**Background**

House builders and owners who refit bedroom and bathroom doors need a keyless privacy door knob set: a knob on each face of the door, a spring latch in its edge, and a lock worked from inside. The doors are already bored. We expect to sell 200,000 sets a year.

**Goals**

- Either knob, turned either way by no more than 85°, draws the bolt to within 1 mm of the faceplate, even with 110 N holding the bolt out. With the bolt free, the knob needs no more than 0.6 N m.
- The knobs return by themselves, and the door latches when pushed shut.
- The lock sets with one twist of the fingers, at most 120° and 0.15 N m.
- A flat tool 3 mm wide releases the lock from outside, with nothing taken off.
- Either locked knob withstands 13.6 N m.
- A knob withstands a 1,100 N pull.
- The bolt keeps the door shut under 2,700 N sideways, applied 3 mm outside the faceplate. The latch may bend.
- Life is 200,000 openings.

**Constraints**

- Door 35 to 45 mm thick, cross bore 54 mm, edge bore 25.4 mm.
- Backset 60 or 70 mm, from one set with no parts exchanged.
- Faceplate mortise 25.4 x 57 mm with 6.35 mm corners; two 4 mm wood screws 41.3 mm apart.
- Bolt throw 12.7 mm, to suit existing strikes.
- Knobs 50 to 62 mm across; nothing stands more than 75 mm off the door.
- The trim covers the cross bore by at least 4 mm all round and is no larger than 75 x 105 mm.
- Traditional dark bronze look. No fixings show on the outer face.
- Indoor use, including bathroom steam.
- Fitted with an ordinary screwdriver.

---

**What the loads ask of a 54 mm hole**

The locked torque decides most of the inside. At the radius of the through-door fixings, 21.5 mm, 13.6 N m is 13.6 / 0.0215 = 633 N. At the latch's cam, whose horns reach about 11.4 mm, it would be about 1,190 N. A pull of 1,100 N on a knob puts 550 N on each of two fixings. The bolt's side load works on a lever: with the bolt's guide ending 8.7 mm behind the face, the plates at the door's edge see about 2,700 x 11.7 / 7.4 = 4,300 N.

**Blocking the knob, not the bolt**

The lock could hold the bolt inside the latch. That would send the full torque through a horn 2.6 mm thick, which I estimate breaks at about 7 N m. I block the knob instead. A hardened C45 slide, 1.9 mm thick, crosses the end of the outer knob's core and pushes its fork over the rear post. The post has a 6.5 mm square neck there, so flat meets flat: 633 N on about 2.4 x 1.9 mm is 139 MPa.

A thumb turn in the inner knob works the slide through a flat rod. A crank pin 3.8 mm off centre turns 90° into 5.4 mm of slide travel. A sprung ball holds either setting. Two tabs on the locating plate stand in the slide's way when the knob is turned, so the lock sets only at rest. The coupler at the rod's outer end has a slot behind a 4 mm hole in the knob's face, for the release tool.

The rod needs the middle of the spindle, so the spindle is an 8 mm square tube with a 1.2 mm wall. Its shear is 13,600 / (2 x 6.8² x 1.2) = 123 MPa, against about 205 MPa for S355 steel.

**Two backsets from one latch**

Two fixed latches would mean exchanging parts. A hub left loose in a 10 mm slot would wander until the spindle is in. So the hub rides in a sprung steel U, the extension case, which clicks into the side plates at 60 or 70 mm. The retractor, a fork pinned to the bolt, has a tooth for each position.

The hub has one horn for each way of turning. It rests 37° up and turns 73° before lugs on the drive plate meet the posts. Play in the square holes costs the inner knob 4.5°. The horn's face then stands at 105.5° and has moved the tooth 10.1 x tan 15.5° + 10.55 = 13.4 mm. After the remaining play I estimate 12.8 mm at the bolt, just over the throw.

**Carrying the knobs**

Each half has a steel chassis, a 62.5 mm cup bearing on the door outside the bore. A locating plate welded beneath it has four tabs that centre it in the bore. Two posts riveted to the outer chassis pass through the latch and take M4 screws from inside, so the outer face stays plain.

The knob's core is a zinc sleeve turning in an acetal bush. A circlip and washer take the pull; a shoulder takes the push. Around it sits a 56 mm shell of 0.61 mm stainless sheet. A cast zinc knob with 2 mm walls would weigh about 80 g against 30 g for the shell.

One torsion spring returns both knobs. It gives about 84 N mm per radian, and 55° of preload plus 73° of turn makes 0.19 N m. The bolt spring adds about 0.1 N m.

**Fitting 35 to 45 mm doors**

The screws have 16 mm of thread in the posts on a 35 mm door and 6 mm on a 45 mm door. The spindle still passes 3.7 mm beyond the inner drive plate on the thickest door, and the rod keeps over 7 mm in the thumb turn's channel.

**Processes at 200,000 sets**

This volume pays for a tool for each piece.

- Rosettes, caps and chassis are drawn, which asks for round corners and even walls. The knob shell is drawn as an open bowl and spun shut.
- Plates are stamped and bent; the locating plate has reliefs beside the two tabs that guard the lock. The drive plates, lock slide, lock rod and extension case are hardened.
- Sleeves, bolt, coupler and thumb turn are zinc die castings with draft and cored thick places.
- The hub and retractor are pressed and sintered, so they have no undercut along the pressing axis.
- Posts are cold headed, drilled and tapped. Bushes are moulded.
- The visible trim gets blackened copper plate under clear lacquer.

Bought parts are M4 x 20 cross-recess screws, 2.5 x 12 mm pins, a 3 mm ball, 22 mm circlips and shim washers.

**Order of assembly**

For the latch, the hub and the pinned bolt, retractor and spring go between the side plates. The barrel, joined to its backing plate, slides over and is dented to hold them. The faceplate's eyelets are rolled over, and the extension case springs on last.

For each half, the chassis gets its locating plate, posts (outer half only), bush and rosette. The sleeve is staked in its shell and takes its lock piece. This knob passes through the rosette and is held by washer and circlip. The outer half then takes the return spring, lock rod and slide, and its drive plate already carries the spindle. The drive plate is riveted on while an anvil stands inside the open knob, so the face cap goes in afterwards and the shell's lip is rolled over it.

On the door, the latch goes in first, then the outer half through it, the inner half and the screws.

**Check against the brief**

- Turn: met, 73°.
- Retraction: missed at the 70 mm backset, where the horn can bind as told below. Otherwise flush by estimate, to be measured on the reshaped teeth, which must leave at least 12.7 - 1 = 11.7 mm of travel.
- 110 N on the bolt: to be tested. It needs about 1.7 N m at first contact.
- Free opening torque: to be tested, estimated 0.35 N m with friction.
- Self-return and latching: to be tested.
- Lock: 90°, met; torque to be tested, estimated 0.09 N m.
- Release tool: met, 4 mm hole for a 3 mm tool.
- Locked torque: to be tested. The spindle has margin, at 123 of 205 MPa, but bending in the slide's fork and the drive plate's cheeks has yet to be worked out.
- Pull of 1,100 N: to be tested. The shell's throat may take a slight set, so its bending stress must be calculated first.
- Bolt side load: to be tested. The backing plate has practically no margin, so its redrawn form, asked for below, must be proved stronger by a sum before it is tooled.
- Life and steam: to be tested.
- Door thickness and both backsets: thickness met, with 6 mm of thread left at 45 mm. The hub's 10 mm step gives both backsets from one set, but 70 mm counts as missed until the binding told below is cured.
- Cross bore: met, 53.4 mm over the tabs.
- Edge bore: met for all that passes down it, at 25.0 mm. Missed at the mouth: the backing plate's recess is 28 mm tall and stands 0.76 mm proud behind, so the fitter must ease the bore's rim. The screw dimples need countersinks too. Before release, both plates must be changed so that the latch fits a bored door with no wood cut. The recess houses the barrel's folded ears, whose corners reach 13.3 mm from the axis where the bore has 12.7 mm, and the eyelets that join the plates end 4.6 mm behind the face. So another hold for the barrel, and another for the faceplate, have to be worked out.
- Faceplate, screw spacing and throw: met, 25.4 x 57, 41.3 and 12.7 mm.
- Knob: met, 56 mm across and 66 mm off the door over the thumb turn.
- Trim: met, 65 x 92 mm, covering the bore by 5.5 mm.
- Look and hidden fixings: met, with dark-plated trim, screws on the inside only and stakes on the necks behind the knob.
- Ordinary screwdriver: missed at the latch, where wood must be cut; to be tested at the rosette. The knob overhangs the screws, so the driver leans about 17°.

At the 70 mm backset, a bolt held 3.2 to 3.9 mm out can bind the horn on the idle tooth until it is shaken free, which could shut someone in. Before release, the retractor's teeth and the horns' tips must be reshaped until they catch or clear wherever the bolt stands, and tested; this may cost some of the 12.8 mm of travel. The model still lacks both this reshaping and the change to the latch's two plates.

Three trade-offs still need the client's consent. The lock blocks both knobs, so the person inside must turn it back before leaving. With one return spring, the inner knob has 2.3° of play each way. The latch is not meant for forcing a jammed bolt.

design.py (build123d, millimetres) builds the pieces and their assembly, and ends with product, the parts list, where each made piece names the folder of its shop programs. Its other words: bodies: what moves as one, the first standing still; joins: how the copies of a body hold; joints: a tree, each at 0 in the pose drawn; holds_by: the pair that keeps a setting, or hand, or load; flexible: thin and springy; stops: copies that meet at the end of a range; followers: pushed along until they touch; springs: their two ends; order: each copy with the way it comes from, and how far; show: about six seconds of the product at work; stands: false if it is held, hung or bolted down; mounted: what a wall, door or bench holds; pushed: stays until it is moved on; yearly: how many are made in a year; spec: the ratings, loads, sizes and flows of such a product; turn: leaves its place by turning. Part 1 of 2:

FILE: design.py
"""Privacy door knob set: two knobs on arched rosettes, a thumb-turn lock and a tubular latch."""
from math import asin, atan2, cos, degrees, hypot, radians, sin, sqrt, tan

from build123d import *

# Standard door preparation: 54 cross bore, 25.4 edge bore, 35 to 45 thick
DOOR, BACKSET, CROSS_BORE = 35, 60, 54
BACKSET_STEP = 10  # the extension case draws the hub back to the 70 backset

# Sheet gauges, clearances and casting draft
TRIM_T, BARREL_T, PLATE_T = 0.61, 0.76, 0.91
CASE_T, LOCK_T, DRIVE_T = 1.21, 1.52, 1.9
END_PLAY, FIT, PLAY, DRAFT = 0.1, 0.2, 0.3, 2.2
CAP_GAP = 0.7

# Rosettes and knobs: z runs outward from the door's face, y is up
ROSE_W, ROSE_H, ROSE_CORNER, ROSE_EDGE = 65, 92, 4, 2
ARCH_R, ARCH_BLEND, SHOULDER_Y, SHOULDER_SLOPE = 28, 16, 33, 14
STEP_Z, PANEL_Z = 7, 9
PANEL_INSET, PANEL_RUN, PANEL_BLEND, PANEL_MITRE = 3.5, 4, 1.2, 1.5
FLARE_D, FLARE_Z, FLARE_R = 42, 10.5, 15
TRUMPET_Z, TRUMPET_R, LIP_R = 22, 5, 1.3  # neck of the rosette
KNOB_D, KNOB_R, KNOB_Z, RING_D = 56, 20, 44, 43
RING_R = 1.3
FACE_Z, CAP_R, CAP_EDGE, PINHOLE_D = 61, 70, 1.5, 4
CAP_D, SKIRT_Z = 42.8, 54.5  # rim of the cap, under the ring
BACK_Z, BACK_R, NECK_R, NECK_D, NECK_Z = 31, 11, 3, 24.5, 21.4  # back of the knob
TRUMPET_BORE = NECK_D + 2 * (TRIM_T + PLAY)

# Sleeve
SLEEVE_D, SLEEVE_BORE, WEB_Z, BORE_DRAFT = 22, 18, 1, 1.2
LAND_Z, SLEEVE_END = 36, -7.4
HEAD_D, HEAD_BORE, MOUTH_D, MOUTH_Z = 28, 25, 20, 31
KEEPER_D, KEEPER_Z, KEEPER_T = 2.4, 33.5, 1.2
STUD_D, STUD_X, STUD_Y = 2.85, 3, 9.05
STUD_HEAD_D, STUD_HEAD = 4, 0.9
KNOB_STAKES = dict(seat=NECK_D, z=25, size=4.6, depth=1.2, count=4)

# Flanged bush: bearing of the sleeve, and thrust face for a push on the knob
BUSH_BORE, BUSH_D, BUSH_GRIP, BUSH_FLANGE_D, BUSH_FLANGE_T = 22.25, 24.4, 0.05, 28, 1.2
BUSH_TAPER = 0.16  # draft of its bore, which the sleeve's journal follows

# Chassis
CHASSIS_D = 62.5
CHASSIS_R, COLLAR_R, FLOOR_Z = 3, 1.9, STEP_Z - TRIM_T - DRIVE_T
COLLAR_D, COLLAR_Z = BUSH_D + 2 * DRIVE_T, 19.7
ROSE_STAKES = dict(seat=COLLAR_D, z=16.8, size=3, depth=0.8, count=2)

# Locating plate, with its tabs as (radius of the inner face, width, end, angle)
LOCATOR_D, LOCATOR_H, LOCATOR_Z = 47, 46, FLOOR_Z - LOCK_T
LOCATOR_R, TAB_CORNER = 1.3, 0.8
SPIGOT_W, SPIGOT_Z, SPIGOT_ANGLES = 9, -4, (23, -23, 115, -115)
SPIGOT_X = sqrt((CROSS_BORE / 2 - PLAY) ** 2 - (SPIGOT_W / 2) ** 2) - LOCK_T
GUARD_X, GUARD_W, GUARD_Z, GUARD_ANGLES = 18.1, 11, -6.3, (55, -55)
LOCATOR_TABS = [(SPIGOT_X, SPIGOT_W, SPIGOT_Z, a) for a in SPIGOT_ANGLES] + [(GUARD_X, GUARD_W, GUARD_Z, a) for a in GUARD_ANGLES]

# DIN 988 washer and DIN 471 circlip for a 22 shaft
WASHER_D, WASHER_T = 32, 0.3
CLIP_T, CLIP_W, CLIP_LUG, CLIP_GAP = 1.2, 2.8, 4.2, 1.8
CLIP_GROOVE_D, CLIP_GROOVE_W = 21, 1.3
CLIP_Z = LOCATOR_Z - WASHER_T - CLIP_T

# Posts and ISO 7045 M4 screws
POST_X, POST_D, POST_L = 21.5, 6.5, 42.5
SQUARE_L, SQUARE_R = 11, 0.8
TENON_D, POST_HEAD_D, POST_HEAD = 5.5, 7.5, 1.2
TAP_DEPTH, DRILL_D, DRILL_DEPTH = 18, 3.3, 20.5
SCREW_D, SCREW_L, RECESS_D, RECESS_W = 4, 20, 4.4, 0.9
SCREW_HEAD_D, SCREW_HEAD, SCREW_DOME_R = 8, 3.1, 6.4
SCREW_HOLE, DIMPLE_D, DIMPLE_H, DIMPLE_R = 5, 8.6, 6, 0.35

# Spindle, 8 square tube
SPINDLE, SPINDLE_T, SPINDLE_R, SPINDLE_L = 8, 1.2, 1.4, 35
BEAD, BEAD_T = 0.6, 1.1

# Return spring and drive plate
TURN, PRELOAD = 73, 55  # the play in the square holes takes 2.3 degrees of the outer knob's turn and 4.5 of the inner's
WIRE, COIL_R, COILS, COIL_PITCH = 1.2, 12.8, 3, 1.3
COIL_Z, LEG_R, LEG_L = -3.15, 2.6, 8.5
LEG_ANGLE = degrees(asin((POST_D / 2 + WIRE / 2 - LEG_R) / (POST_X - POST_D / 2 + SQUARE_R)))
DRIVE_W, DRIVE_H, STOP_Y = 22, 35, 23.5
STOP_W = 2 * POST_X * cos(radians(TURN)) - POST_D
FOOT_X, FOOT_H, FOOT_R, FOOT_STEP, FOOT_LEAD = 15.2, 9.6, 3.2, 0.6, 1.2
FOOT_W = 2 * (LEG_R + FOOT_X * tan(radians(LEG_ANGLE))) - WIRE
CHEEK_X, CHEEK_Y, CHEEK_H, CHEEK_R = 11.4, 11.6, 5.2, 2.9
NOTCH_ANGLE, NOTCH_R = 50, 0.5

# Thumb turn, rod, coupler and slide
LOCK_TURN = 90
BUTTON_D, BUTTON_Z, FLANGE_D, FLANGE_T = 14, 61, 17, 1.2
WING_L, WING_T, WING_Z = 12.5, 3, 66
SOCKET_D, SOCKET_Z, SOCKET_L, LEAD_IN = 10, 8.5, 20.5, 2
STEM_D, DISC_D, DISC_T, PILOT_L, LUG_W, LUG_R = 4.5, 19.2, 2.2, 1.4, 4, 11.8
ROD_W, ROD_L, PADDLE_W, PADDLE_L = 4.4, 59, 10, 5
RELEASE_D, RELEASE_L, RELEASE_SLOT = 8, 4.5, 1.2
JOURNAL_D, CRANK_R, CRANK_D = 11, 3.8, 3
CRANK_X = CRANK_R * sin(radians(LOCK_TURN / 2))
SLIDE_W, SLIDE_TAIL, SLIDE_NOSE, GROOVE_Z = 14.6, 10.5, 17.6, -4

# Detent of the lock
BALL_D, DETENT_Z, DETENT_DEPTH, DETENT_RAMP = 3, 34, 0.9, 35
DETENT_WIRE, DETENT_COILS, DETENT_FREE, DETENT_L = 0.4, 10, 10.5, 7.5
BOSS_W = 6.2
BALL_Y = (MOUTH_D - BALL_D) / 2 + DETENT_DEPTH
DETENT_FLOOR = DETENT_L + BALL_D / 2 - BALL_Y

# Faceplate, barrel and bolt: z runs inward from the door's edge, y is up
FACE_W, FACE_H, FACE_CORNER, HOLE_PITCH = 25.4, 57, 6.35, 41.3  # standard 1 x 2 1/4 inch latch mortise
BACKING_H, SINK_D, EYELET_D, EYELET_Z = 54, 8.3, 4.6, 3.7
BARREL_BORE, SHOULDER_Z = 20, 2 * PLATE_T + BARREL_T
BARREL_Z, BARREL_EAR_W, BARREL_EAR_R, BARREL_EAR_ANGLE = 33, 6, 13, 30
DENT_Z, DENT_R, DENT_DEPTH, DENT_ANGLE = 25, 5.5, 1.8, 38
BOLT_D, BOLT_FLAT, BOLT_HEEL, THROW = 18.4, 5, 8, 12.7  # standard 1/2 inch throw
BEVEL_R, TIP_W, TIP_R = 70, 1.2, 35
STROKE, GUIDE_D, GUIDE_FLAT = 14.3, 19.5, 9.4
BOLT_PLAY = 0.15  # less than the guide has in the barrel, so that the plates take the side load of door and strike
SKID_W, SKID_Z = 4.8, 19
CORE_W, CORE_Y, CORE_Z = 4.6, 4.4, -6

# Latch case: x runs from the spindle away from the door's edge, y is up
CASE_GAP, CASE_END, CASE_R, POST_HOLE = 6.9, 23.5, 0.65, 6.8
NOSE_X, NOSE_Y = DENT_Z - BARREL_T - CASE_T - BACKSET, 7.9
ROOF_Y, TAB_W, TAB_L, TABS_X = 10.3, 3.5, 2.5, (-23, 20)
HORN_WAY = (-6, BACKSET_STEP + 6)

# Extension case, and its nibs that click into the side plates
EXTENSION_W, EXTENSION_GAP, EXTENSION_R, EXTENSION_RING = 14.2, 9.8, 1.15, 18
EXTENSION_END, EXTENSION_FREE = POST_X + POST_HOLE / 2, 3
NIB_X, NIB_W, NIB_DROP, NIB_RAMP, NIB_TAIL, FINGER_X = -19, 2.2, 1.45, 35, 2.3, -10
NIB_HOLE = (3.7, 2.6, 0.6)

# Cam hub, retractor and bolt spring
HUB_D, HUB_BODY_D, HUB_L = 13.4, 14.4, 12
HORN_R, HORN_T, HORN_ANGLE = 12.5, 2.6, 37
HORN_TIP_R, HORN_ROOT_R = 0.4, 2
FORK_X, FORK_Y, FORK_W, FORK_T = SHOULDER_Z - BACKSET, 9.3, 6.4, 2
RAIL_X, RAIL_Y, RAIL_W, LANE_X = -26.5, 10.1, 3.4, -24.5
TOOTH_X, TOOTH_Y, TOOTH_LAND, TOOTH_FLANKS = -7.8, 7.35, 0.2, (45, 65)
PIN_D, PIN_L = 2.5, 12  # ISO 2338 pins in the corners of the retractor
PIN_Y, PIN_Z = TOOTH_Y - (PIN_D + END_PLAY) / 2, SHOULDER_Z + FORK_T + (PIN_D + END_PLAY) / 2
SPRING_D, SPRING_WIRE, SPRING_COILS, SPRING_FREE, SPRING_X = 9.5, 0.7, 10, 37, -28.5
SPRING_L = SPRING_X - FORK_X - FORK_T
CRADLE_W = 7.2

AXIS_Z = ROSE_H / 2
UP = (Align.CENTER, Align.CENTER, Align.MIN)


def strip(points, radius, thickness):
    """Section of bent sheet: it lies to the left of the rounded line through the points."""
    with BuildSketch() as section:
        with BuildLine():
            FilletPolyline(points, radius=radius)
            offset(amount=thickness, side=Side.LEFT)
        make_face()
    return section.sketch


def rod(diameter, z0, z1, mode=Mode.ADD):
    with Locations((0, 0, (z0 + z1) / 2)):
        Cylinder(diameter / 2, abs(z1 - z0), mode=mode)


def band(x0, x1, y0, y1, mode=Mode.ADD):
    with Locations((x0, y0)):
        Rectangle(x1 - x0, y1 - y0, align=Align.MIN, mode=mode)


def rivet(diameter, z0, z1, head, high, closed):
    """A stud through a plate from z0 to z1: with its head, or with the tail that makes it."""
    rod(diameter, z0, z1)
    if closed:
        rod(head, z1, z1 + high)
    else:
        rod(diameter, z1, z1 + high * (head / diameter) ** 2)


def stakes(seat, z, size, depth, count, wall=0):
    """Dimples evenly spaced round a seat."""
    tip = (size - depth - wall) / 2
    with BuildPart() as dimples:
        with PolarLocations(seat / 2 - depth + wall, count), Locations(Location((0, 0, z), (0, 90, 0))):
            Cone(tip, tip + depth, 2 * depth, align=UP)
    return dimples.part


def staked(shell, sizes):
    """A drawn neck, dimpled into the piece that it sits on."""
    with BuildPart() as neck:
        add(stakes(**sizes))
        rod(sizes["seat"] + TRIM_T, 0, KNOB_Z, Mode.INTERSECT)
        add(shell)
        add(stakes(**sizes, wall=0.75 * TRIM_T), mode=Mode.SUBTRACT)
    return neck.part


def rose_outline(inset, corner=0):
    slope = radians(SHOULDER_SLOPE)
    x, peak = ROSE_W / 2 - inset, SHOULDER_Y + ROSE_W / 2 * tan(slope) - inset / cos(slope)
    y = peak - x * tan(slope)
    with BuildSketch() as outline:
        Polygon((x, y), (0, peak), (-x, y), (-x, -y), (0, -peak), (x, -y), align=None)
        if corner:
            fillet([v for v in outline.vertices() if abs(v.X) > 1], corner)
        with GridLocations(0, ROSE_H - 2 * ARCH_R, 1, 2):
            Circle(ARCH_R - inset)
        fillet([v for v in outline.vertices() if abs(v.X) < x - corner - 1], ARCH_BLEND + inset)
    return outline.sketch


def rose_form(t, dimples):
    """All that lies under the rosette's face, t below it."""
    slope = atan2(PANEL_Z - STEP_Z, PANEL_RUN)
    shift = t * tan(slope / 2)
    with BuildPart() as form:
        with BuildSketch(Plane.XY.offset(STEP_Z - t)):
            add(rose_outline(PANEL_INSET + shift))
        extrude(amount=PANEL_Z - STEP_Z)
        draft(form.faces() - form.faces().filter_by(Plane.XY), Plane.XY.offset(STEP_Z - t), 90 - degrees(slope))
        fillet(form.edges().filter_by(Plane.XY, reverse=True).group_by(lambda e: round(abs(e.center().X)))[-1], PANEL_MITRE - t)
        extrude(rose_outline(t, ROSE_CORNER - t), STEP_Z - t)
        step, panel = form.faces().filter_by(Plane.XY).sort_by(Axis.Z)[-2:]
        fillet(step.outer_wire().edges(), ROSE_EDGE - t)
        fillet(step.inner_wires()[0].edges(), PANEL_BLEND + t)
        fillet(panel.edges(), PANEL_BLEND - t)
        neck, radii = COLLAR_D / 2 + TRIM_T, [FLARE_R, TRUMPET_R, LIP_R]
        trumpet = [(FLARE_D / 2 + 2, PANEL_Z), (FLARE_D / 2, PANEL_Z), (neck, FLARE_Z), (neck, TRUMPET_Z), (0, TRUMPET_Z)]
        with BuildSketch(Plane.YZ):
            with BuildLine():
                FilletPolyline(trumpet, radius=radii)
                Polyline(trumpet[-1], (0, 0), (trumpet[0][0], 0), trumpet[0])
            make_face()
            if t:
                add(strip(trumpet, radii, t), mode=Mode.SUBTRACT)
        revolve(axis=Axis.Z)
        if dimples:  # flat seats for the screws, which lie on the chassis and run out into the flare
            with BuildSketch(Plane.XY.offset(STEP_Z - t)), GridLocations(2 * POST_X, 0, 2, 1):
                Circle(DIMPLE_D / 2 + t * tan(radians(35)))
            extrude(amount=DIMPLE_H, taper=-20, mode=Mode.SUBTRACT)
            fillet(form.edges(Select.NEW), DIMPLE_R + TRIM_T - t)
            fillet(form.faces().filter_by(Plane.XY).sort_by(SortBy.AREA)[:2].edges(), DIMPLE_R + t)
    return form.part


def rosette(dimples):
    with BuildPart() as rose:
        add(rose_form(0, dimples))
        add(rose_form(TRIM_T, dimples), mode=Mode.SUBTRACT)
        rod(TRUMPET_BORE, 0, TRUMPET_Z, Mode.SUBTRACT)
        if dimples:
            with GridLocations(2 * POST_X, 0, 2, 1):
                rod(SCREW_HOLE, 0, PANEL_Z, Mode.SUBTRACT)
    return rose.part


def make_outer_rosette():
    return staked(rosette(dimples=False), ROSE_STAKES)


def make_inner_rosette():
    return staked(rosette(dimples=True), ROSE_STAKES)


def make_chassis():
    top = FLOOR_Z + DRIVE_T
    line = [(CHASSIS_D / 2, 0), (CHASSIS_D / 2, top), (COLLAR_D / 2, top), (COLLAR_D / 2, COLLAR_Z)]
    with BuildPart() as chassis:
        with BuildSketch(Plane.XZ):
            add(strip(line, [CHASSIS_R + DRIVE_T, COLLAR_R], DRIVE_T))
        revolve(axis=Axis.Z)
        with GridLocations(2 * POST_X, 0, 2, 1):
            Hole((TENON_D + END_PLAY) / 2)
        with Locations(Location((0, 0, ROSE_STAKES["z"]), (0, 90, 0))):
            Hole(ROSE_STAKES["size"] / 2)
    return chassis.part


def locator_outline():
    """The flat of the locating plate, without its tabs."""
    root, relief = GUARD_X - LOCATOR_R, LOCK_T + END_PLAY
    with BuildSketch() as outline:
        Circle(LOCATOR_D / 2)
        Rectangle(LOCATOR_D, LOCATOR_H, mode=Mode.INTERSECT)
        with Locations([Rot(0, 0, angle) * Pos(root + GUARD_W, 0) for angle in GUARD_ANGLES]):
            Rectangle(2 * GUARD_W, GUARD_W, mode=Mode.SUBTRACT)
            with GridLocations(0, GUARD_W + relief, 1, 2):
                SlotCenterToCenter(2 * GUARD_W, relief, mode=Mode.SUBTRACT)
        with GridLocations(2 * POST_X + POST_D, 0, 2, 1):  # notches that key the posts
            RectangleRounded(2 * POST_D + FIT, POST_D + FIT, SQUARE_R, mode=Mode.SUBTRACT)
        Circle(BUSH_D / 2, mode=Mode.SUBTRACT)
    return outline.sketch


def make_locating_plate():
    """Four tabs centre the chassis in the cross bore; two stand in the locking slide's way while the knob is turned."""
    with BuildPart() as plate:
        with BuildSketch(Plane.XY.offset(LOCATOR_Z)):
            add(locator_outline())
        extrude(amount=LOCK_T)
        for x, width, end, angle in LOCATOR_TABS:
            with BuildSketch(Plane.XZ.rotated((0, 0, angle))):
                add(strip([(x - 2 * LOCATOR_R, LOCATOR_Z), (x, LOCATOR_Z), (x, end)], LOCATOR_R, LOCK_T))
            extrude(amount=width / 2, both=True)
        fillet(plate.edges().filter_by(lambda e: e.center().Z < 0 and e.length < 2 * LOCK_T), TAB_CORNER)
    return plate.part


def make_bush():
    """Pressed through the chassis collar into the locating plate. Its flange is shut in under the rosette's lip."""
    bore, seat, foot, top = BUSH_BORE / 2, (BUSH_D + BUSH_GRIP) / 2, LOCATOR_Z + FIT, COLLAR_Z + BUSH_FLANGE_T
    with BuildPart() as bush:
        with BuildSketch(Plane.XZ) as wall:
            Polygon((bore, foot), (seat, foot), (seat, COLLAR_Z), (BUSH_FLANGE_D / 2, COLLAR_Z), (BUSH_FLANGE_D / 2, top), (bore + BUSH_TAPER, top), align=None)
            chamfer(wall.vertices().sort_by_distance((seat, foot))[0], 0.3)
        revolve(axis=Axis.Z)
    return bush.part


def make_post(riveted=True):
    """Its square neck is keyed in the locating plate, and gives the locking slide flat faces to bear on."""
    with BuildPart() as post:
        rod(POST_D, -POST_L, -SQUARE_L)
        fillet(post.edges().sort_by(Axis.Z)[0], 0.5)
        with BuildSketch():
            RectangleRounded(POST_D, POST_D, SQUARE_R)
        extrude(amount=-SQUARE_L)
        rivet(TENON_D, 0, DRIVE_T, POST_HEAD_D, POST_HEAD, riveted)
        rod(SCREW_D, -POST_L, TAP_DEPTH - POST_L, Mode.SUBTRACT)
        rod(DRILL_D, -POST_L, DRILL_DEPTH - POST_L, Mode.SUBTRACT)
        with Locations((0, 0, DRILL_DEPTH - POST_L)):
            Cone(DRILL_D / 2, 0, 0.3 * DRILL_D, align=UP, mode=Mode.SUBTRACT)
    return post.part


def make_screw():
    """Cross recess: the knob overhangs the screw, so the screwdriver leans."""
    with BuildPart() as screw:
        rod(SCREW_HEAD_D, 0, SCREW_HEAD)
        with Locations((0, 0, SCREW_HEAD - SCREW_DOME_R)):
            Sphere(SCREW_DOME_R, mode=Mode.INTERSECT)
        rod(SCREW_D, -SCREW_L, 0)
        chamfer(screw.edges().sort_by(Axis.Z)[0], 0.4)
        with BuildSketch(Plane.XZ, Plane.YZ), Locations((0, SCREW_HEAD)):
            Trapezoid(RECESS_D, RECESS_D / 2, 60, rotation=180, align=(Align.CENTER, Align.MIN))
        extrude(amount=RECESS_W / 2, both=True, mode=Mode.SUBTRACT)
    return screw.part


def cap_section(skirt_z):
    """Half section of the solid cap, from skirt_z outward."""
    with BuildSketch() as dome:
        with Locations((0, FACE_Z - CAP_R)):
            Circle(CAP_R)
        band(0, CAP_D / 2, skirt_z, 2 * FACE_Z, Mode.INTERSECT)
        fillet(dome.vertices().sort_by(Axis.Y)[-2], CAP_EDGE)
    return dome.sketch


def knob_section(neck_z):
    """Half section of the solid knob, from neck_z outward."""
    neck = NECK_D / 2 + TRIM_T
    with BuildSketch() as section:
        with Locations((KNOB_D / 2 - KNOB_R, KNOB_Z)):
            Circle(KNOB_R)
        band(0, KNOB_D, BACK_Z, 2 * KNOB_Z, Mode.INTERSECT)
        band(0, neck, neck_z, KNOB_Z)
        root, back = section.vertices().filter_by_position(Axis.Y, BACK_Z - 1, BACK_Z + 1).sort_by(Axis.X)[-2:]
        fillet(back, BACK_R)
        fillet(section.vertices().sort_by_distance(root)[0], NECK_R)
    return section.sketch


def make_knob_shell():
    """The ring is the shell's lip, rolled down on the cap."""
    with BuildPart() as shell:
        with BuildSketch(Plane.XZ) as wall:
            add(knob_section(NECK_Z))
            band(0, RING_D / 2 - RING_R, SKIRT_Z, 2 * KNOB_Z, Mode.SUBTRACT)
            fillet(wall.vertices().sort_by(Axis.Y)[-1], RING_R)
            offset(amount=-TRIM_T, mode=Mode.SUBTRACT)
            band(0, NECK_D / 2, 0, KNOB_Z, Mode.SUBTRACT)
            add(cap_section(KNOB_Z), mode=Mode.SUBTRACT)
        revolve(axis=Axis.Z)
    return staked(shell.part, KNOB_STAKES)


def cap_form():
    with BuildPart() as form:
        with BuildSketch(Plane.XZ):
            add(cap_section(SKIRT_Z))
        revolve(axis=Axis.Z)
    return form.part


def face_cap(hole):
    with BuildPart() as cap:
        add(cap_form())
        offset(amount=-TRIM_T, openings=cap.faces().sort_by(Axis.Z)[0])
        Hole(hole / 2, FACE_Z)
    return cap.part


def make_outer_cap():
    return face_cap(PINHOLE_D)


def make_inner_cap():
    return face_cap(BUTTON_D + 2 * PLAY)


def stud_places():
    return GridLocations(2 * STUD_X, 2 * STUD_Y, 2, 2)

def make_sleeve(riveted=True):
    """Its head seats in the shell's throat and runs on as a tube that carries the cap."""
    ramp, lean = radians(DETENT_RAMP), tan(radians(BORE_DRAFT))
    apex, rise = BALL_Y + (BALL_D / 2 - (DETENT_Z - MOUTH_Z) * lean) / cos(ramp), BALL_D * tan(ramp)
    floor, shoulder = (SLEEVE_BORE / 2 - (MOUTH_Z - WEB_Z) * lean, WEB_Z), COLLAR_Z + BUSH_FLANGE_T + FIT
    with BuildPart() as sleeve:
        with BuildSketch(Plane.XZ) as wall:
            add(knob_section(2 * SLEEVE_END))
            add(cap_section(2 * SLEEVE_END), mode=Mode.INTERSECT)
            offset(amount=-TRIM_T)
            band((JOURNAL_D + PLAY) / 2, HEAD_D / 2, SLEEVE_END, FACE_Z, Mode.INTERSECT)
            Polygon((0, WEB_Z), floor, (SLEEVE_BORE / 2, MOUTH_Z), (0, MOUTH_Z), align=None, mode=Mode.SUBTRACT)
            fillet(wall.vertices().sort_by_distance(floor)[0], 1)
            Polygon((0, LAND_Z), (HEAD_BORE / 2, LAND_Z), (HEAD_BORE / 2 + (FACE_Z - LAND_Z) * lean, FACE_Z), (0, FACE_Z), align=None, mode=Mode.SUBTRACT)
            fillet(wall.vertices().sort_by_distance((HEAD_BORE / 2, LAND_Z))[0], 0.4)
            Polygon((SLEEVE_D / 2, SLEEVE_END), (HEAD_D, SLEEVE_END), (HEAD_D, shoulder), (SLEEVE_D / 2 + BUSH_TAPER, shoulder), (SLEEVE_D / 2, LOCATOR_Z),
                    align=None, mode=Mode.SUBTRACT)  # journal and thrust shoulder
            band(CLIP_GROOVE_D / 2, SLEEVE_D, CLIP_Z, CLIP_Z + CLIP_GROOVE_W, Mode.SUBTRACT)
        revolve(axis=Axis.Z)
        with BuildSketch(Plane.XY.offset(GROOVE_Z)):  # way for the locking slide
            Rectangle(2 * SLEEVE_D, SLIDE_W + PLAY)
        extrude(amount=SLEEVE_END, taper=-DRAFT, mode=Mode.SUBTRACT)
        with BuildSketch(Plane.XY.offset(MOUTH_Z)) as mouth:  # with the stop notch and detent grooves of the lock
            Circle(HEAD_BORE / 2 - FIT)
            band(-LUG_W / 2, HEAD_D, -LUG_W / 2, HEAD_D, Mode.INTERSECT)
            Circle(MOUTH_D / 2)
            fillet(mouth.vertices().filter_by(lambda v: min(v.X, v.Y) < -1), 0.5)
            with PolarLocations(apex, 2, 180, LOCK_TURN, endpoint=True):
                Polygon((0, 0), (-rise, BALL_D), (-rise, -BALL_D), align=None)
        extrude(amount=LAND_Z + 1 - MOUTH_Z, taper=-BORE_DRAFT, mode=Mode.SUBTRACT)
        add(stakes(**KNOB_STAKES), mode=Mode.SUBTRACT)
        with stud_places():
            rivet(STUD_D, SLEEVE_END, SLEEVE_END - DRIVE_T, STUD_HEAD_D, -STUD_HEAD, riveted)
        if riveted:  # two lugs, staked down from the land, keep the coupler or thumb turn on its ledge
            with PolarLocations(MOUTH_D / 2, 2, -LOCK_TURN / 2):
                rod(KEEPER_D, KEEPER_Z, LAND_Z, Mode.SUBTRACT)
                rod(KEEPER_D, KEEPER_Z, KEEPER_Z + KEEPER_T)
        else:
            chamfer(sleeve.edges().group_by(Axis.Z)[0], 0.5)
    return sleeve.part


def make_washer():
    with BuildPart() as washer:
        rod(WASHER_D, 0, WASHER_T)
        Hole((SLEEVE_D + FIT) / 2)
    return washer.part


def make_circlip():
    with BuildPart() as clip:
        with BuildSketch():
            with Locations((0, -CLIP_W / 4)):
                Circle(CLIP_GROOVE_D / 2 + 0.75 * CLIP_W)
            with Locations((0, CLIP_GROOVE_D / 2 + 0.4 * CLIP_LUG)), GridLocations(CLIP_LUG + CLIP_GAP / 2, 0, 2, 1):
                Circle(CLIP_LUG / 2)
                Circle(1, mode=Mode.SUBTRACT)
            Circle(CLIP_GROOVE_D / 2, mode=Mode.SUBTRACT)
            band(-CLIP_GAP / 2, CLIP_GAP / 2, 0, SLEEVE_D, Mode.SUBTRACT)
        extrude(amount=CLIP_T)
    return clip.part


def spindle_hole(mode):
    RectangleRounded(SPINDLE + FIT, SPINDLE + FIT, SPINDLE_R, mode=mode)


def foot_outline():
    """From the end of its bend. The tip parts the return spring's legs, and the shoulders keep them out of the slide's way."""
    half, wide, tip = FOOT_W / 2, FOOT_W / 2 + FOOT_STEP, FOOT_H - FOOT_R
    with BuildSketch() as foot:
        Polygon((0, -FOOT_H), (wide, -FOOT_H), (wide, 0), (half, FOOT_STEP), (half, tip - FOOT_LEAD), (half - FOOT_LEAD, tip), (0, tip), align=None)
        mirror(about=Plane.YZ)
    return foot.sketch


def make_drive_plate():
    with BuildPart() as plate:
        with BuildSketch(Plane.XZ):  # foot for the return spring
            add(strip([(-SPINDLE, DRIVE_T), (-FOOT_X, DRIVE_T), (-FOOT_X, DRIVE_T + FOOT_H)], FOOT_R, DRIVE_T))
        extrude(amount=FOOT_W, both=True)
        with BuildSketch(Plane.YZ), Locations((0, DRIVE_T + FOOT_R)):
            add(foot_outline())
        extrude(amount=-POST_X, mode=Mode.INTERSECT)
        with BuildSketch(Plane.XZ):  # two cheeks hold the slide near its fork, and take the locked knob's torque
            add(strip([(CHEEK_X, DRIVE_T + CHEEK_H), (CHEEK_X, DRIVE_T), (SPINDLE, DRIVE_T)], CHEEK_R, DRIVE_T))
        extrude(amount=CHEEK_Y, both=True)
        with BuildSketch(Location((CHEEK_X - CHEEK_R, 0, DRIVE_T + CHEEK_R), (0, -NOTCH_ANGLE, 0))):
            RectangleRounded(2 * CHEEK_H, SLIDE_W + PLAY, NOTCH_R, align=(Align.MIN, Align.CENTER))
        extrude(amount=-2 * CHEEK_H, mode=Mode.SUBTRACT)
        with BuildSketch() as flat:
            SlotOverall(DRIVE_H, DRIVE_W, rotation=90)
            RectangleRounded(STOP_W, 2 * STOP_Y, 1)
            fillet(flat.vertices().filter_by(lambda v: abs(v.X) < STOP_W and abs(v.Y) < DRIVE_H / 2), 3.5)
            band(SPINDLE, DRIVE_W, -STOP_Y, STOP_Y, Mode.SUBTRACT)
            spindle_hole(Mode.SUBTRACT)
            with stud_places():
                Circle((STUD_D + FIT) / 2, mode=Mode.SUBTRACT)
        extrude(amount=DRIVE_T)
    return plate.part


def return_spring_path():
    """The legs cross, so that parting them winds the coil tighter."""
    turns = COILS + 2 * LEG_ANGLE / 360
    coil = Helix(COIL_PITCH, turns * COIL_PITCH, COIL_R, mode=Mode.PRIVATE).rotate(Axis.Z, 180 - LEG_ANGLE).edge()
    with BuildLine() as path:
        add(coil)
        for end, ahead in ((coil @ 0, -(coil % 0)), (coil @ 1, coil % 1)):
            out = Vector(end.X, end.Y).normalized()
            bend = TangentArc(end, end + (ahead + out) * LEG_R, tangent=ahead)
            Line(bend @ 1, bend @ 1 + out * LEG_L)
    return path.wire()


def make_return_spring():
    path = return_spring_path()
    with BuildPart() as spring:
        with BuildSketch(Plane(path @ 0, z_dir=path % 0)):
            Circle(WIRE / 2)
        sweep(path=path, is_frenet=True)
    return spring.part


def make_spindle(staked=True):
    """Swelled into the outer drive plate, with a bead on each side of it."""
    bore, head = SPINDLE - 2 * SPINDLE_T, SPINDLE + 2 * BEAD
    tail = 2 * BEAD_T * (head ** 2 - SPINDLE ** 2) / (SPINDLE ** 2 - bore ** 2)
    with BuildPart() as spindle:
        with BuildSketch(Plane.XY.offset(BEAD_T - SPINDLE_L)):
            RectangleRounded(SPINDLE, SPINDLE, SPINDLE_R)
        extrude(amount=SPINDLE_L if staked else SPINDLE_L + tail)
        if staked:
            with BuildSketch():
                spindle_hole(Mode.ADD)
            extrude(amount=-DRIVE_T)
            with BuildSketch(Plane.XY, Plane.XY.offset(-DRIVE_T - BEAD_T)):
                RectangleRounded(head, head, SPINDLE_R + BEAD)
            extrude(amount=BEAD_T)
        with BuildSketch():
            RectangleRounded(bore, bore, SPINDLE_R - SPINDLE_T)
        extrude(amount=SPINDLE_L, both=True, mode=Mode.SUBTRACT)
    return spindle.part


def make_locking_rod():
    with BuildPart() as bar:
        with BuildSketch() as flat:
            band(-PADDLE_L, 0, -PADDLE_W / 2, PADDLE_W / 2)
            band(0, ROD_L, -ROD_W / 2, ROD_W / 2)
            fillet(flat.vertices().filter_by(lambda v: abs(v.Y) > ROD_W or v.X > 1), 1)
        extrude(amount=LOCK_T / 2, both=True)
    return bar.part


def make_locking_slide():
    with BuildPart() as slide:
        with BuildSketch() as flat:
            Circle(SLIDE_NOSE)
            band(-SLIDE_TAIL, POST_X, -SLIDE_W / 2, SLIDE_W / 2, Mode.INTERSECT)
            with Locations((POST_X, 0)):  # fork for the post
                RectangleRounded(POST_D + 2 * PLAY + 4 * CRANK_X, POST_D + 2 * PLAY, SQUARE_R + PLAY, mode=Mode.SUBTRACT)
            fillet(flat.vertices().filter_by(lambda v: v.X < 0 or hypot(v.X, v.Y) > SLIDE_NOSE - PLAY), 0.8)
            with Locations((-CRANK_X, 0)):  # way for the rod
                SlotCenterToCenter(2 * CRANK_X, hypot(ROD_W, LOCK_T) + 2 * PLAY, mode=Mode.SUBTRACT)
            with Locations((-CRANK_X, CRANK_R / 2)):  # notch for the crank pin
                SlotCenterToCenter(CRANK_R, CRANK_D + PLAY, rotation=90, mode=Mode.SUBTRACT)
        extrude(amount=DRIVE_T)
    return slide.part


def coil_spring(diameter, wire, length):
    with BuildPart() as spring:
        rod(diameter, 0, length)
        Hole(diameter / 2 - wire)
    return spring.part


def make_detent_spring():
    return coil_spring(BALL_D - FIT, DETENT_WIRE, DETENT_L)


def make_detent_ball():
    with BuildPart() as ball:
        Sphere(BALL_D / 2)
    return ball.part


def wheel(diameter, z0, z1):
    """A cast disc whose faces are coned for draft."""
    rise = diameter / 2 * tan(radians(DRAFT))
    with BuildPart() as disc:
        with BuildSketch(Plane.XZ):
            Polygon((0, z0 - rise), (diameter / 2, z0), (diameter / 2, z1), (0, z1 + rise), align=None)
        revolve(axis=Axis.Z)
    return disc.part


def stop_disc(angle):
    """The pilot runs in the sleeve's unbroken bore; the rim stays clear of the mouth, with its lug in the notch."""
    z = MOUTH_Z + END_PLAY
    with BuildPart() as disc:
        add([wheel(DISC_D, z, z + DISC_T), wheel(SLEEVE_BORE - PLAY, z - PILOT_L, z)])
        with BuildSketch(Plane.XY.offset(z).rotated((0, 0, angle))):
            band(0, LUG_R, -LUG_W / 2, LUG_W / 2)
        extrude(amount=DISC_T)
    return disc.part


def under_cap(diameter):
    return FACE_Z - CAP_R + sqrt((CAP_R - TRIM_T) ** 2 - diameter ** 2 / 4) - CAP_GAP


def stem_roots(part):
    return part.edges().filter_by(GeomType.CIRCLE).filter_by(lambda e: e.is_closed and abs(2 * e.radius - STEM_D) < 0.01)


def make_release_coupler():
    end, top = GROOVE_Z + END_PLAY, under_cap(RELEASE_D)
    with BuildPart() as coupler:
        with BuildSketch(Plane.XZ) as boss:  # houses the detent's spring and ball
            band(-BOSS_W / 2, BOSS_W / 2, MOUTH_Z + DISC_T / 2, DETENT_Z + BOSS_W / 2)
            fillet(boss.vertices().group_by(Axis.Y)[-1], 0.7)
        extrude(amount=MOUTH_D / 2, both=True, taper=1)
        rod(MOUTH_D - PLAY - FIT, end, top, Mode.INTERSECT)
        rod(STEM_D, end, top)
        add([wheel(JOURNAL_D, end - 1, end + PADDLE_L + DISC_T), stop_disc(LOCK_TURN), wheel(RELEASE_D, top - RELEASE_L, top)])
        split(bisect_by=Plane.XY.offset(end))
        fillet(stem_roots(coupler), 0.8)
        with Locations((-CRANK_X, CRANK_X)):
            rod(CRANK_D, end - DRIVE_T - END_PLAY, end)
        with BuildSketch(Plane.XZ.offset(-DETENT_FLOOR)), Locations((0, DETENT_Z)):
            Circle(BALL_D / 2)
        extrude(amount=MOUTH_D / 2, taper=-1, mode=Mode.SUBTRACT)
        with BuildSketch(Plane.XY.offset(end + PADDLE_L)):  # slit for the rod
            Rectangle(LOCK_T + FIT, 2 * JOURNAL_D)
        extrude(amount=-PADDLE_L, taper=-1, mode=Mode.SUBTRACT)
        with BuildSketch(Plane.XZ), Locations((0, top)):  # slot for a 3 mm screwdriver
            SlotCenterToCenter(RELEASE_L, RELEASE_SLOT, rotation=90)
        extrude(amount=RELEASE_D, both=True, mode=Mode.SUBTRACT)
    return coupler.part


def make_thumb_turn():
    flange, slit = under_cap(FLANGE_D), LOCK_T + FIT
    with BuildPart() as turn:
        add(wheel(FLANGE_D, flange - FLANGE_T, flange))
        rod(BUTTON_D, flange, BUTTON_Z)
        fillet(turn.edges().sort_by(Axis.Z)[-1], 0.5)
        with BuildSketch(Plane.XY.offset(BUTTON_Z)):
            SlotOverall(WING_L, WING_T, rotation=90)
        extrude(amount=WING_Z - BUTTON_Z, taper=DRAFT)
        fillet(turn.edges().group_by(Axis.Z)[-1], 1)
        rod(STEM_D, MOUTH_Z, flange)
        rod(SOCKET_D, SOCKET_Z, MOUTH_Z)
        add(stop_disc(0))
        fillet(stem_roots(turn), 0.8)
        with BuildSketch(Plane.XZ.offset(ROD_W / 2 + PLAY)), Locations((0, SOCKET_Z)):  # the rod slides in this channel to suit the door
            Rectangle(slit, 2 * SOCKET_L)
            RegularPolygon(slit / 2 + LEAD_IN, 4)
        extrude(amount=-SOCKET_D, taper=-1, mode=Mode.SUBTRACT)
    return turn.part


def eyelet_plate(height, layer):
    """Layer 0 is the faceplate; layer 1 nests behind it. Both are dimpled for 4 mm wood screws."""
    line = [(EYELET_D / 2, EYELET_Z), (EYELET_D / 2, (SINK_D - EYELET_D) / 2), (SINK_D / 2, 0), (SINK_D / 2 + 1.5, 0)]
    with BuildPart() as dimple:
        with BuildSketch(Plane.XZ):
            add(strip(line, 2, (layer + 1) * PLATE_T))
            if layer:
                add(strip(line, 2, PLATE_T), mode=Mode.SUBTRACT)
        revolve(axis=Axis.Z)
    with BuildPart() as plate:
        with BuildSketch(Plane.XY.offset(layer * PLATE_T)):
            RectangleRounded(FACE_W, height, FACE_CORNER)
        extrude(amount=PLATE_T)
        with GridLocations(0, HOLE_PITCH, 1, 2):
            Hole(SINK_D / 2 + 1)
            add(dimple.part)
    return plate.part


def bolt_section(play=0):
    with BuildSketch() as section:
        Circle(BOLT_D / 2 + play)
        band(-BOLT_HEEL - play, BOLT_FLAT + play, -BOLT_D, BOLT_D, Mode.INTERSECT)
        fillet(section.vertices(), 1 + play)
    return section.sketch


def make_faceplate(rolled=True):
    bore = EYELET_D / 2
    with BuildPart() as rim:
        with BuildSketch(Plane.XZ) as lip:
            if rolled:
                band(bore, bore + 2 * PLATE_T, EYELET_Z, EYELET_Z + PLATE_T)
                fillet(lip.vertices().group_by(Axis.Y)[-1], 0.6)
            else:
                band(bore, bore + PLATE_T, EYELET_Z, EYELET_Z + 2 * PLATE_T)
        revolve(axis=Axis.Z)
    with BuildPart() as plate:
        add(eyelet_plate(FACE_H, 0))
        with GridLocations(0, HOLE_PITCH, 1, 2):
            add(rim.part)
        extrude(bolt_section(BOLT_PLAY), PLATE_T, mode=Mode.SUBTRACT)
    return plate.part


def barrel_ears(play=0):
    """Four ears, which pass through the backing plate and are folded over it."""
    with BuildSketch() as ears:
        for side in (1, -1):
            Rectangle(BARREL_EAR_W + play, 2 * BARREL_EAR_R, rotation=side * BARREL_EAR_ANGLE)
    return ears.sketch


def backing_opening():
    """Guides the bolt and stops its shoulder; notched for the ears."""
    with BuildSketch() as opening:
        add(barrel_ears(PLAY))
        Circle(BARREL_BORE / 2 + BARREL_T + END_PLAY, mode=Mode.INTERSECT)
        add(bolt_section(BOLT_PLAY))
    return opening.sketch


def make_backing_plate(pierced=True):
    ears = barrel_ears().bounding_box().size
    with BuildPart() as plate:
        add(eyelet_plate(BACKING_H, 1))
        for z, grow, mode in ((2 * PLATE_T, PLATE_T * tan(radians(22.5)), Mode.ADD), (PLATE_T, 0, Mode.SUBTRACT)):
            with BuildSketch(Plane.XY.offset(z)):  # recess for the barrel's ears
                rim = BARREL_T + END_PLAY / 2 + grow
                RectangleRounded(ears.X + 2 * rim, ears.Y + 2 * rim, rim + 2)
            extrude(amount=BARREL_T, taper=45, mode=mode)
        if pierced:
            extrude(backing_opening(), SHOULDER_Z, mode=Mode.SUBTRACT)
    return plate.part


def dents(t):
    """The four punches that dent the barrel, grown by t."""
    centre = BARREL_BORE / 2 + BARREL_T - DENT_DEPTH + DENT_R
    with BuildPart() as punches:
        with GridLocations(2 * centre * cos(radians(DENT_ANGLE)), 2 * centre * sin(radians(DENT_ANGLE)), 2, 2):
            rod(2 * (DENT_R + t), DENT_Z - t, BARREL_Z)
        fillet(punches.edges().group_by(Axis.Z)[0], 1 + t)
    return punches.part


def make_barrel():
    """Curled, with its seam welded shut on the far side."""
    with BuildPart() as bore:
        rod(BARREL_BORE, PLATE_T, BARREL_Z)
        add(dents(BARREL_T), mode=Mode.SUBTRACT)
    with BuildPart() as barrel:
        rod(BARREL_BORE + 2 * BARREL_T, PLATE_T, SHOULDER_Z)
        extrude(barrel_ears(), SHOULDER_Z, mode=Mode.INTERSECT)
        rod(BARREL_BORE + 2 * BARREL_T, SHOULDER_Z, BARREL_Z)
        with BuildSketch(Plane.XY.offset(PLATE_T)):
            add(barrel_ears())
        extrude(amount=BARREL_T)
        add([dents(0), bore.part], mode=Mode.SUBTRACT)
    return barrel.part


def pin_holes():
    with BuildPart() as holes:
        with BuildSketch(Plane.YZ), Locations((-PIN_Y, PIN_Z), (PIN_Y, PIN_Z)):
            Circle((PIN_D + FIT) / 2)
        extrude(amount=BACKSET, both=True)
    return holes.part


def make_link_pin():
    with BuildPart() as pin:
        rod(PIN_D, 0, PIN_L)
        chamfer(pin.edges().filter_by(GeomType.CIRCLE), PIN_D / 10)
    return pin.part


def make_bolt():
    rear = NOSE_X + BACKSET - STROKE
    rooms = {SHOULDER_Z: Rectangle(FORK_W + 2 * FIT, 2 * GUIDE_D), SHOULDER_Z + FORK_T: Circle(SPRING_D / 2 + PLAY)}  # for retractor and spring
    with BuildPart() as bolt:
        with BuildSketch(Plane.XY.offset(SHOULDER_Z)):
            add(bolt_section())
        extrude(amount=-STROKE - SHOULDER_Z, taper=1)
        with BuildSketch(Plane.XZ) as bevel:
            with BuildLine():
                arc = RadiusArc((BOLT_FLAT - TIP_W, -THROW), (-BOLT_HEEL, 0), BEVEL_R)
                Polyline(arc @ 1, (-BOLT_D, rear), (BOLT_D, rear), (BOLT_D, -THROW), arc @ 0)
            make_face()
            fillet(bevel.vertices().sort_by_distance(arc @ 0)[0], 1.5)
        extrude(amount=BOLT_D, both=True, mode=Mode.INTERSECT)
        with Locations((0, 0, TIP_R - THROW - END_PLAY)):
            Cylinder(TIP_R, 2 * BOLT_D, rotation=(0, -90, 0), mode=Mode.INTERSECT)
        fillet(bolt.faces().filter_by(lambda f: f.radius and abs(f.radius - BEVEL_R) < 1).edges().filter_by(Axis.Y, reverse=True), 0.4)
        with BuildSketch(Plane.XY.offset(SHOULDER_Z)):  # guide and stop shoulder, with a flat that keeps the gate off the barrel
            Circle(GUIDE_D / 2)
            band(GUIDE_FLAT, GUIDE_D, -GUIDE_D, GUIDE_D, Mode.SUBTRACT)
        extrude(amount=SKID_Z - SHOULDER_Z, taper=0.7)
        with BuildSketch(Plane.XY.offset(rear)):  # leaves a skid that runs between the dents, so the strike can't cock the bolt
            Rectangle(2 * GUIDE_D, 2 * GUIDE_D)
            band(-GUIDE_D, 0, -SKID_W / 2, SKID_W / 2, Mode.SUBTRACT)
        extrude(amount=SKID_Z, taper=-DRAFT, mode=Mode.SUBTRACT)
        for z, outline in rooms.items():
            with BuildPart(mode=Mode.SUBTRACT) as room:
                with BuildSketch(Plane.XY.offset(z)):
                    add(outline)
                extrude(amount=SKID_Z, taper=-DRAFT)
                fillet(room.edges().group_by(Axis.Z)[0], 0.35)
        with BuildPart(mode=Mode.SUBTRACT) as cores:  # hollows under the bevel
            with BuildSketch(Plane.XY.offset(SHOULDER_Z)), GridLocations(0, 2 * CORE_Y, 1, 2):
                RectangleRounded(FORK_W - 2 * FIT, CORE_W, 1.6)
            extrude(amount=-THROW - SHOULDER_Z, taper=DRAFT)
            floor = Plane(origin=(0, 0, CORE_Z), z_dir=(1, 0, 1))
            split(bisect_by=floor)
            fillet(cores.faces().filter_by(floor).edges(), 0.5)
        add(pin_holes(), mode=Mode.SUBTRACT)
    return bolt.part


def make_retractor():
    """Each rail has a tooth for each backset. The teeth are pointed, so that with the bolt part way out the horn mostly catches the idle tooth or clears it.
    Their backs are steep, so that the idle tooth takes a raised horn along when the strike pushes the bolt in."""
    front, back = ((RAIL_Y - TOOTH_Y) / tan(radians(flank)) for flank in TOOTH_FLANKS)
    end = TOOTH_X + BACKSET_STEP + TOOTH_LAND
    with BuildPart() as fork:
        with BuildSketch() as arm:
            Polygon((FORK_X, 0), (FORK_X + FORK_T, 0), (FORK_X + FORK_T, TOOTH_Y), (end, TOOTH_Y), (end + back, RAIL_Y),
                    (RAIL_X + 1, RAIL_Y), (RAIL_X, FORK_Y), (FORK_X, FORK_Y), align=None)
            fillet(arm.vertices().sort_by_distance((FORK_X, FORK_Y))[:2], PIN_D / 2)
        extrude(amount=FORK_W / 2, both=True)
        with BuildSketch(Plane.XY.offset(FORK_W / 2 - RAIL_W)):  # lane of the horn, beside the rail
            band(LANE_X, end, TOOTH_Y, RAIL_Y)
            with Locations((TOOTH_X, TOOTH_Y), (TOOTH_X + BACKSET_STEP, TOOTH_Y)):
                Polygon((0, 0), (TOOTH_LAND, 0), (TOOTH_LAND + back, RAIL_Y - TOOTH_Y), (-front, RAIL_Y - TOOTH_Y), align=None, mode=Mode.SUBTRACT)
        extrude(amount=-FORK_W, mode=Mode.SUBTRACT)
        add(fork.part.rotate(Axis.X, 180))
    return fork.part

def make_bolt_spring():
    return coil_spring(SPRING_D, SPRING_WIRE, SPRING_L)


def make_cam_hub():
    """One horn for each way of turning, at opposite ends of the body. At rest their round tips lie low, so that the idle teeth pass over them."""
    body = (CASE_GAP - PLAY) / 2
    tip = Vector(-HORN_R, 0).rotate(Axis.Z, -HORN_ANGLE)
    with BuildPart() as hub:
        with BuildSketch(Plane.XY.offset(-body)) as horn:
            Polygon((0, 0), tip, (PLAY - HUB_BODY_D / 2, 0), align=None)
            fillet(horn.vertices().sort_by_distance(tip)[0], HORN_TIP_R)
            Circle(HUB_BODY_D / 2)
            fillet(horn.vertices().sort_by_distance(tip / 2)[0], HORN_ROOT_R)
        extrude(amount=HORN_T)
        rod(HUB_BODY_D, -body, body)
        with BuildSketch(Plane.XY.offset(body)):
            Circle(HUB_D / 2)
        extrude(amount=HUB_L / 2 - body, taper=5)
        add(hub.part.rotate(Axis.X, 180))
        with BuildSketch():
            spindle_hole(Mode.ADD)
        extrude(amount=HUB_L, both=True, mode=Mode.SUBTRACT)
    return hub.part


def make_side_plate(clinched=True):
    inner, outer, edge, front = CASE_GAP / 2, CASE_GAP / 2 + CASE_T, ROOF_Y + CASE_T, BARREL_Z - BACKSET
    with BuildPart() as plate:
        with BuildSketch(Plane.XZ):  # nose, with flanges that the barrel's dents hold
            add(strip([(front, outer), (NOSE_X + CASE_T, outer), (NOSE_X + CASE_T, BARREL_BORE / 2)], CASE_R, CASE_T))
        extrude(amount=NOSE_Y, both=True)
        Cylinder((BARREL_BORE - END_PLAY) / 2, 2 * BACKSET, rotation=(0, 90, 0), mode=Mode.INTERSECT)
        with BuildSketch(Plane.XY.offset(inner)):
            band(front, CASE_END, -edge, NOSE_Y)
            with Locations([(x, -edge) for x in TABS_X]):  # notches for the other plate's tabs
                Rectangle(TAB_W + FIT, 2 * CASE_T + END_PLAY, mode=Mode.SUBTRACT)
            with Locations((0, 0), (BACKSET_STEP, 0)):  # for each backset, the front post's hole and the nibs' seats
                with Locations((-POST_X, 0)):
                    Circle(POST_HOLE / 2, mode=Mode.SUBTRACT)
                with Locations((NIB_X, 0)), GridLocations(0, EXTENSION_W - NIB_W, 1, 2):
                    RectangleRounded(*NIB_HOLE, mode=Mode.SUBTRACT)
            with Locations((BACKSET_STEP / 2, 0)):  # ways of the hub and the rear post
                SlotCenterToCenter(BACKSET_STEP, HUB_D + END_PLAY, mode=Mode.SUBTRACT)
                with Locations((POST_X, 0)):
                    SlotCenterToCenter(BACKSET_STEP, POST_HOLE, mode=Mode.SUBTRACT)
        extrude(amount=CASE_T)
        with BuildSketch(Plane.YZ.offset(front)):  # the roof spaces the plates and holds the retractor's rail down
            add(strip([(NOSE_Y, inner), (ROOF_Y, inner), (ROOF_Y, -inner)], CASE_R, CASE_T))
        extrude(amount=CASE_END - front)
        with BuildSketch(Plane.XZ):  # way for the horn
            band(*HORN_WAY, -outer, FORK_W / 2 - RAIL_W)
        extrude(amount=-edge, mode=Mode.SUBTRACT)
        with BuildSketch(*[Plane.YZ.offset(x) for x in TABS_X]):
            if clinched:
                add(strip([(ROOF_Y, -inner), (ROOF_Y, -outer), (ROOF_Y - TAB_L, -outer)], END_PLAY, CASE_T))
            else:
                band(ROOF_Y, edge, -outer - TAB_L - 0.75 * CASE_T, -inner)
        extrude(amount=TAB_W / 2, both=True)
        with BuildSketch():  # gap that cradles and seats the bolt spring, and lets the skid pass
            band(NOSE_X, SPRING_X, -CRADLE_W / 2, CRADLE_W / 2)
        extrude(amount=BARREL_BORE, mode=Mode.SUBTRACT)
    return plate.part


def extension_outline(tip, root):
    """One leg of the extension case: two fingers, the hub's bearing, and the rear post's hole, which runs on through the bend."""
    with BuildSketch() as leg:
        band(tip, root + EXTENSION_GAP / 2 - EXTENSION_R, -EXTENSION_W / 2, EXTENSION_W / 2)
        Circle(EXTENSION_RING / 2)
        Circle((HUB_D - END_PLAY) / 2, mode=Mode.SUBTRACT)
        with Locations((FINGER_X, 0)):
            RectangleRounded(EXTENSION_RING, EXTENSION_W - 2 * NIB_W, 3, align=(Align.MAX, Align.CENTER), mode=Mode.SUBTRACT)
        with Locations((POST_X - POST_HOLE / 2, 0)):
            RectangleRounded(root - POST_X + POST_HOLE / 2, POST_HOLE, 0.5, align=(Align.MIN, Align.CENTER), mode=Mode.SUBTRACT)
    return leg.sketch


def make_extension_case():
    """A sprung U round the latch case. It carries the hub, clicks in at both backsets, and hooks behind the rear post."""
    slope, z = tan(radians(NIB_RAMP)), EXTENSION_GAP / 2
    leg = [(NIB_X - NIB_TAIL, z - NIB_DROP + NIB_TAIL * slope), (NIB_X, z - NIB_DROP), (NIB_X + NIB_DROP / slope, z), (EXTENSION_END, z), (EXTENSION_END, 0)]
    with BuildPart() as case:
        with BuildSketch(Plane.XZ):
            add(strip(leg, [EXTENSION_R + BARREL_T, EXTENSION_R, EXTENSION_R], BARREL_T))
            mirror(about=Plane.XZ)
        extrude(amount=EXTENSION_RING / 2, both=True)
        extrude(extension_outline(NIB_X - 2 * NIB_TAIL, EXTENSION_END + 2 * BARREL_T), HUB_L, both=True, mode=Mode.INTERSECT)
        with Locations((EXTENSION_END + BARREL_T / 2, 0)):
            Box(BARREL_T, EXTENSION_W, EXTENSION_GAP - 2 * EXTENSION_R)
    return case.part


if __name__ == "__main__":
    middle = Location((0, 0, AXIS_Z), (90, 0, 0))
    outer = middle * Pos(0, 0, DOOR / 2)
    inner = middle * Rot(0, 180, 0) * Pos(0, 0, DOOR / 2)
    edge = Pos(-BACKSET, 0, AXIS_Z) * Plane.YZ.location
    halves = (outer, inner)
    chassis, shell, sleeve, washer, clip, drive = make_chassis(), make_knob_shell(), make_sleeve(), make_washer(), make_circlip(), make_drive_plate()
    locator, bush, post, screw, pin, side = make_locating_plate(), make_bush(), make_post(), make_screw(), make_link_pin(), make_side_plate()
    assembly = Compound(children=[
        outer * make_outer_rosette(),  # Outer rosette-1
        inner * make_inner_rosette(),  # Inner rosette-1
        *[half * chassis for half in halves],  # Chassis
        *[half * locator for half in (outer, inner * Rot(0, 0, 180))],  # Locating plate
        *[half * bush for half in halves],  # Bush
        *[outer * Pos(x, 0, FLOOR_Z) * post for x in (-POST_X, POST_X)],  # Post
        *[inner * Pos(x, 0, STEP_Z) * screw for x in (POST_X, -POST_X)],  # Screw
        *[half * shell for half in halves],  # Knob shell
        outer * make_outer_cap(),  # Outer cap-1
        inner * make_inner_cap(),  # Inner cap-1
        *[half * sleeve for half in halves],  # Sleeve
        *[half * Pos(0, 0, LOCATOR_Z - WASHER_T) * washer for half in halves],  # Washer
        *[half * Pos(0, 0, CLIP_Z) * clip for half in halves],  # Circlip
        *[half * Pos(0, 0, SLEEVE_END - DRIVE_T) * drive for half in halves],  # Drive plate
        outer * Pos(0, 0, COIL_Z) * make_return_spring(),  # Return spring-1
        outer * Pos(0, 0, SLEEVE_END) * make_spindle(),  # Spindle-1
        outer * make_release_coupler(),  # Release coupler-1
        outer * Location((0, 0, GROOVE_Z + END_PLAY), (0, 90, 0)) * make_locking_rod(),  # Locking rod-1
        outer * Pos(0, 0, GROOVE_Z - END_PLAY - DRIVE_T) * make_locking_slide(),  # Locking slide-1
        outer * Location((0, DETENT_FLOOR, DETENT_Z), (90, 0, 0)) * make_detent_spring(),  # Detent spring-1
        outer * Pos(0, -BALL_Y, DETENT_Z) * make_detent_ball(),  # Detent ball-1
        inner * make_thumb_turn(),  # Thumb turn-1
        edge * make_faceplate(),  # Faceplate-1
        edge * make_backing_plate(),  # Backing plate-1
        edge * make_barrel(),  # Barrel-1
        edge * make_bolt(),  # Bolt-1
        *[edge * Location((-PIN_L / 2, y, PIN_Z), (0, 90, 0)) * pin for y in (-PIN_Y, PIN_Y)],  # Link pin
        edge * Pos(0, 0, SHOULDER_Z + FORK_T) * make_bolt_spring(),  # Bolt spring-1
        middle * make_retractor(),  # Retractor-1
        middle * make_cam_hub(),  # Cam hub-1
        *[middle * Rot(angle, 0, 0) * side for angle in (0, 180)],  # Side plate
        middle * make_extension_case(),  # Extension case-1
    ])

DARK = "#201e21 paint"  # rubbed bronze is blackened copper plate under clear lacquer
YELLOW = "#c8b678 zinc steel"
STAINLESS, STEEL, HARD = "stainless steel 304", "steel DC01", "steel C45"
STRONG = "structural steel S355"
OUT, IN, FRONT, REAR, DOWN = [0, -1, 0], [0, 1, 0], [-1, 0, 0], [1, 0, 0], [0, 0, -1]
DETENT_Y = -DOOR / 2 - DETENT_Z
LEG_TIPS = [[tip.X, -DOOR / 2 - COIL_Z - tip.Z, AXIS_Z + tip.Y] for tip in return_spring_path().positions([0, 1])]


def made(name, material, finish, **more):
    return {name: {"folder": name.lower().replace(" ", "_"), "material": material, "finish": finish, **more}}


def put(copies, way, travel):
    return {"put": copies.split(", "), "from": way, "travel": travel}


def half_steps(n, side, posts, turner, works, away, toward):
    """A knob is built, greased, passed through its rosette and retained. Its cap goes in last,
    so that an anvil can stand on the sleeve's land while the drive plate is riveted."""
    knob = [{"put": [f"Sleeve-{n}"]}, put(f"Knob shell-{n}", toward, 80), *turner]
    return [{"put": [f"Chassis-{n}"]}, put(f"Locating plate-{n}", toward, 15), *posts, put(f"Bush-{n}", away, 25), put(f"{side} rosette-1", away, 25),
            {"group": f"knob {n}", "steps": knob}, put(f"@knob {n}", away, 40), put(f"Washer-{n}", toward, 50), put(f"Circlip-{n}", toward, 50),
            *works, put(f"{side} cap-1", away, 15)]


COUPLER_STEPS = [{"group": "coupler", "steps": [{"put": ["Release coupler-1"]}, put("Detent spring-1", DOWN, 15), put("Detent ball-1", DOWN, 5)]},
                 put("@coupler", OUT, 70)]
OUTER_WORKS = [*[put(copy, IN, 70) for copy in ("Return spring-1", "Locking rod-1", "Locking slide-1")],
               {"group": "spindle", "steps": [{"put": ["Drive plate-1"]}, put("Spindle-1", IN, 10)]}, put("@spindle", IN, 70)]

product = {
    "name": "Privacy door knob set with tubular latch",
    "yearly": 200000,
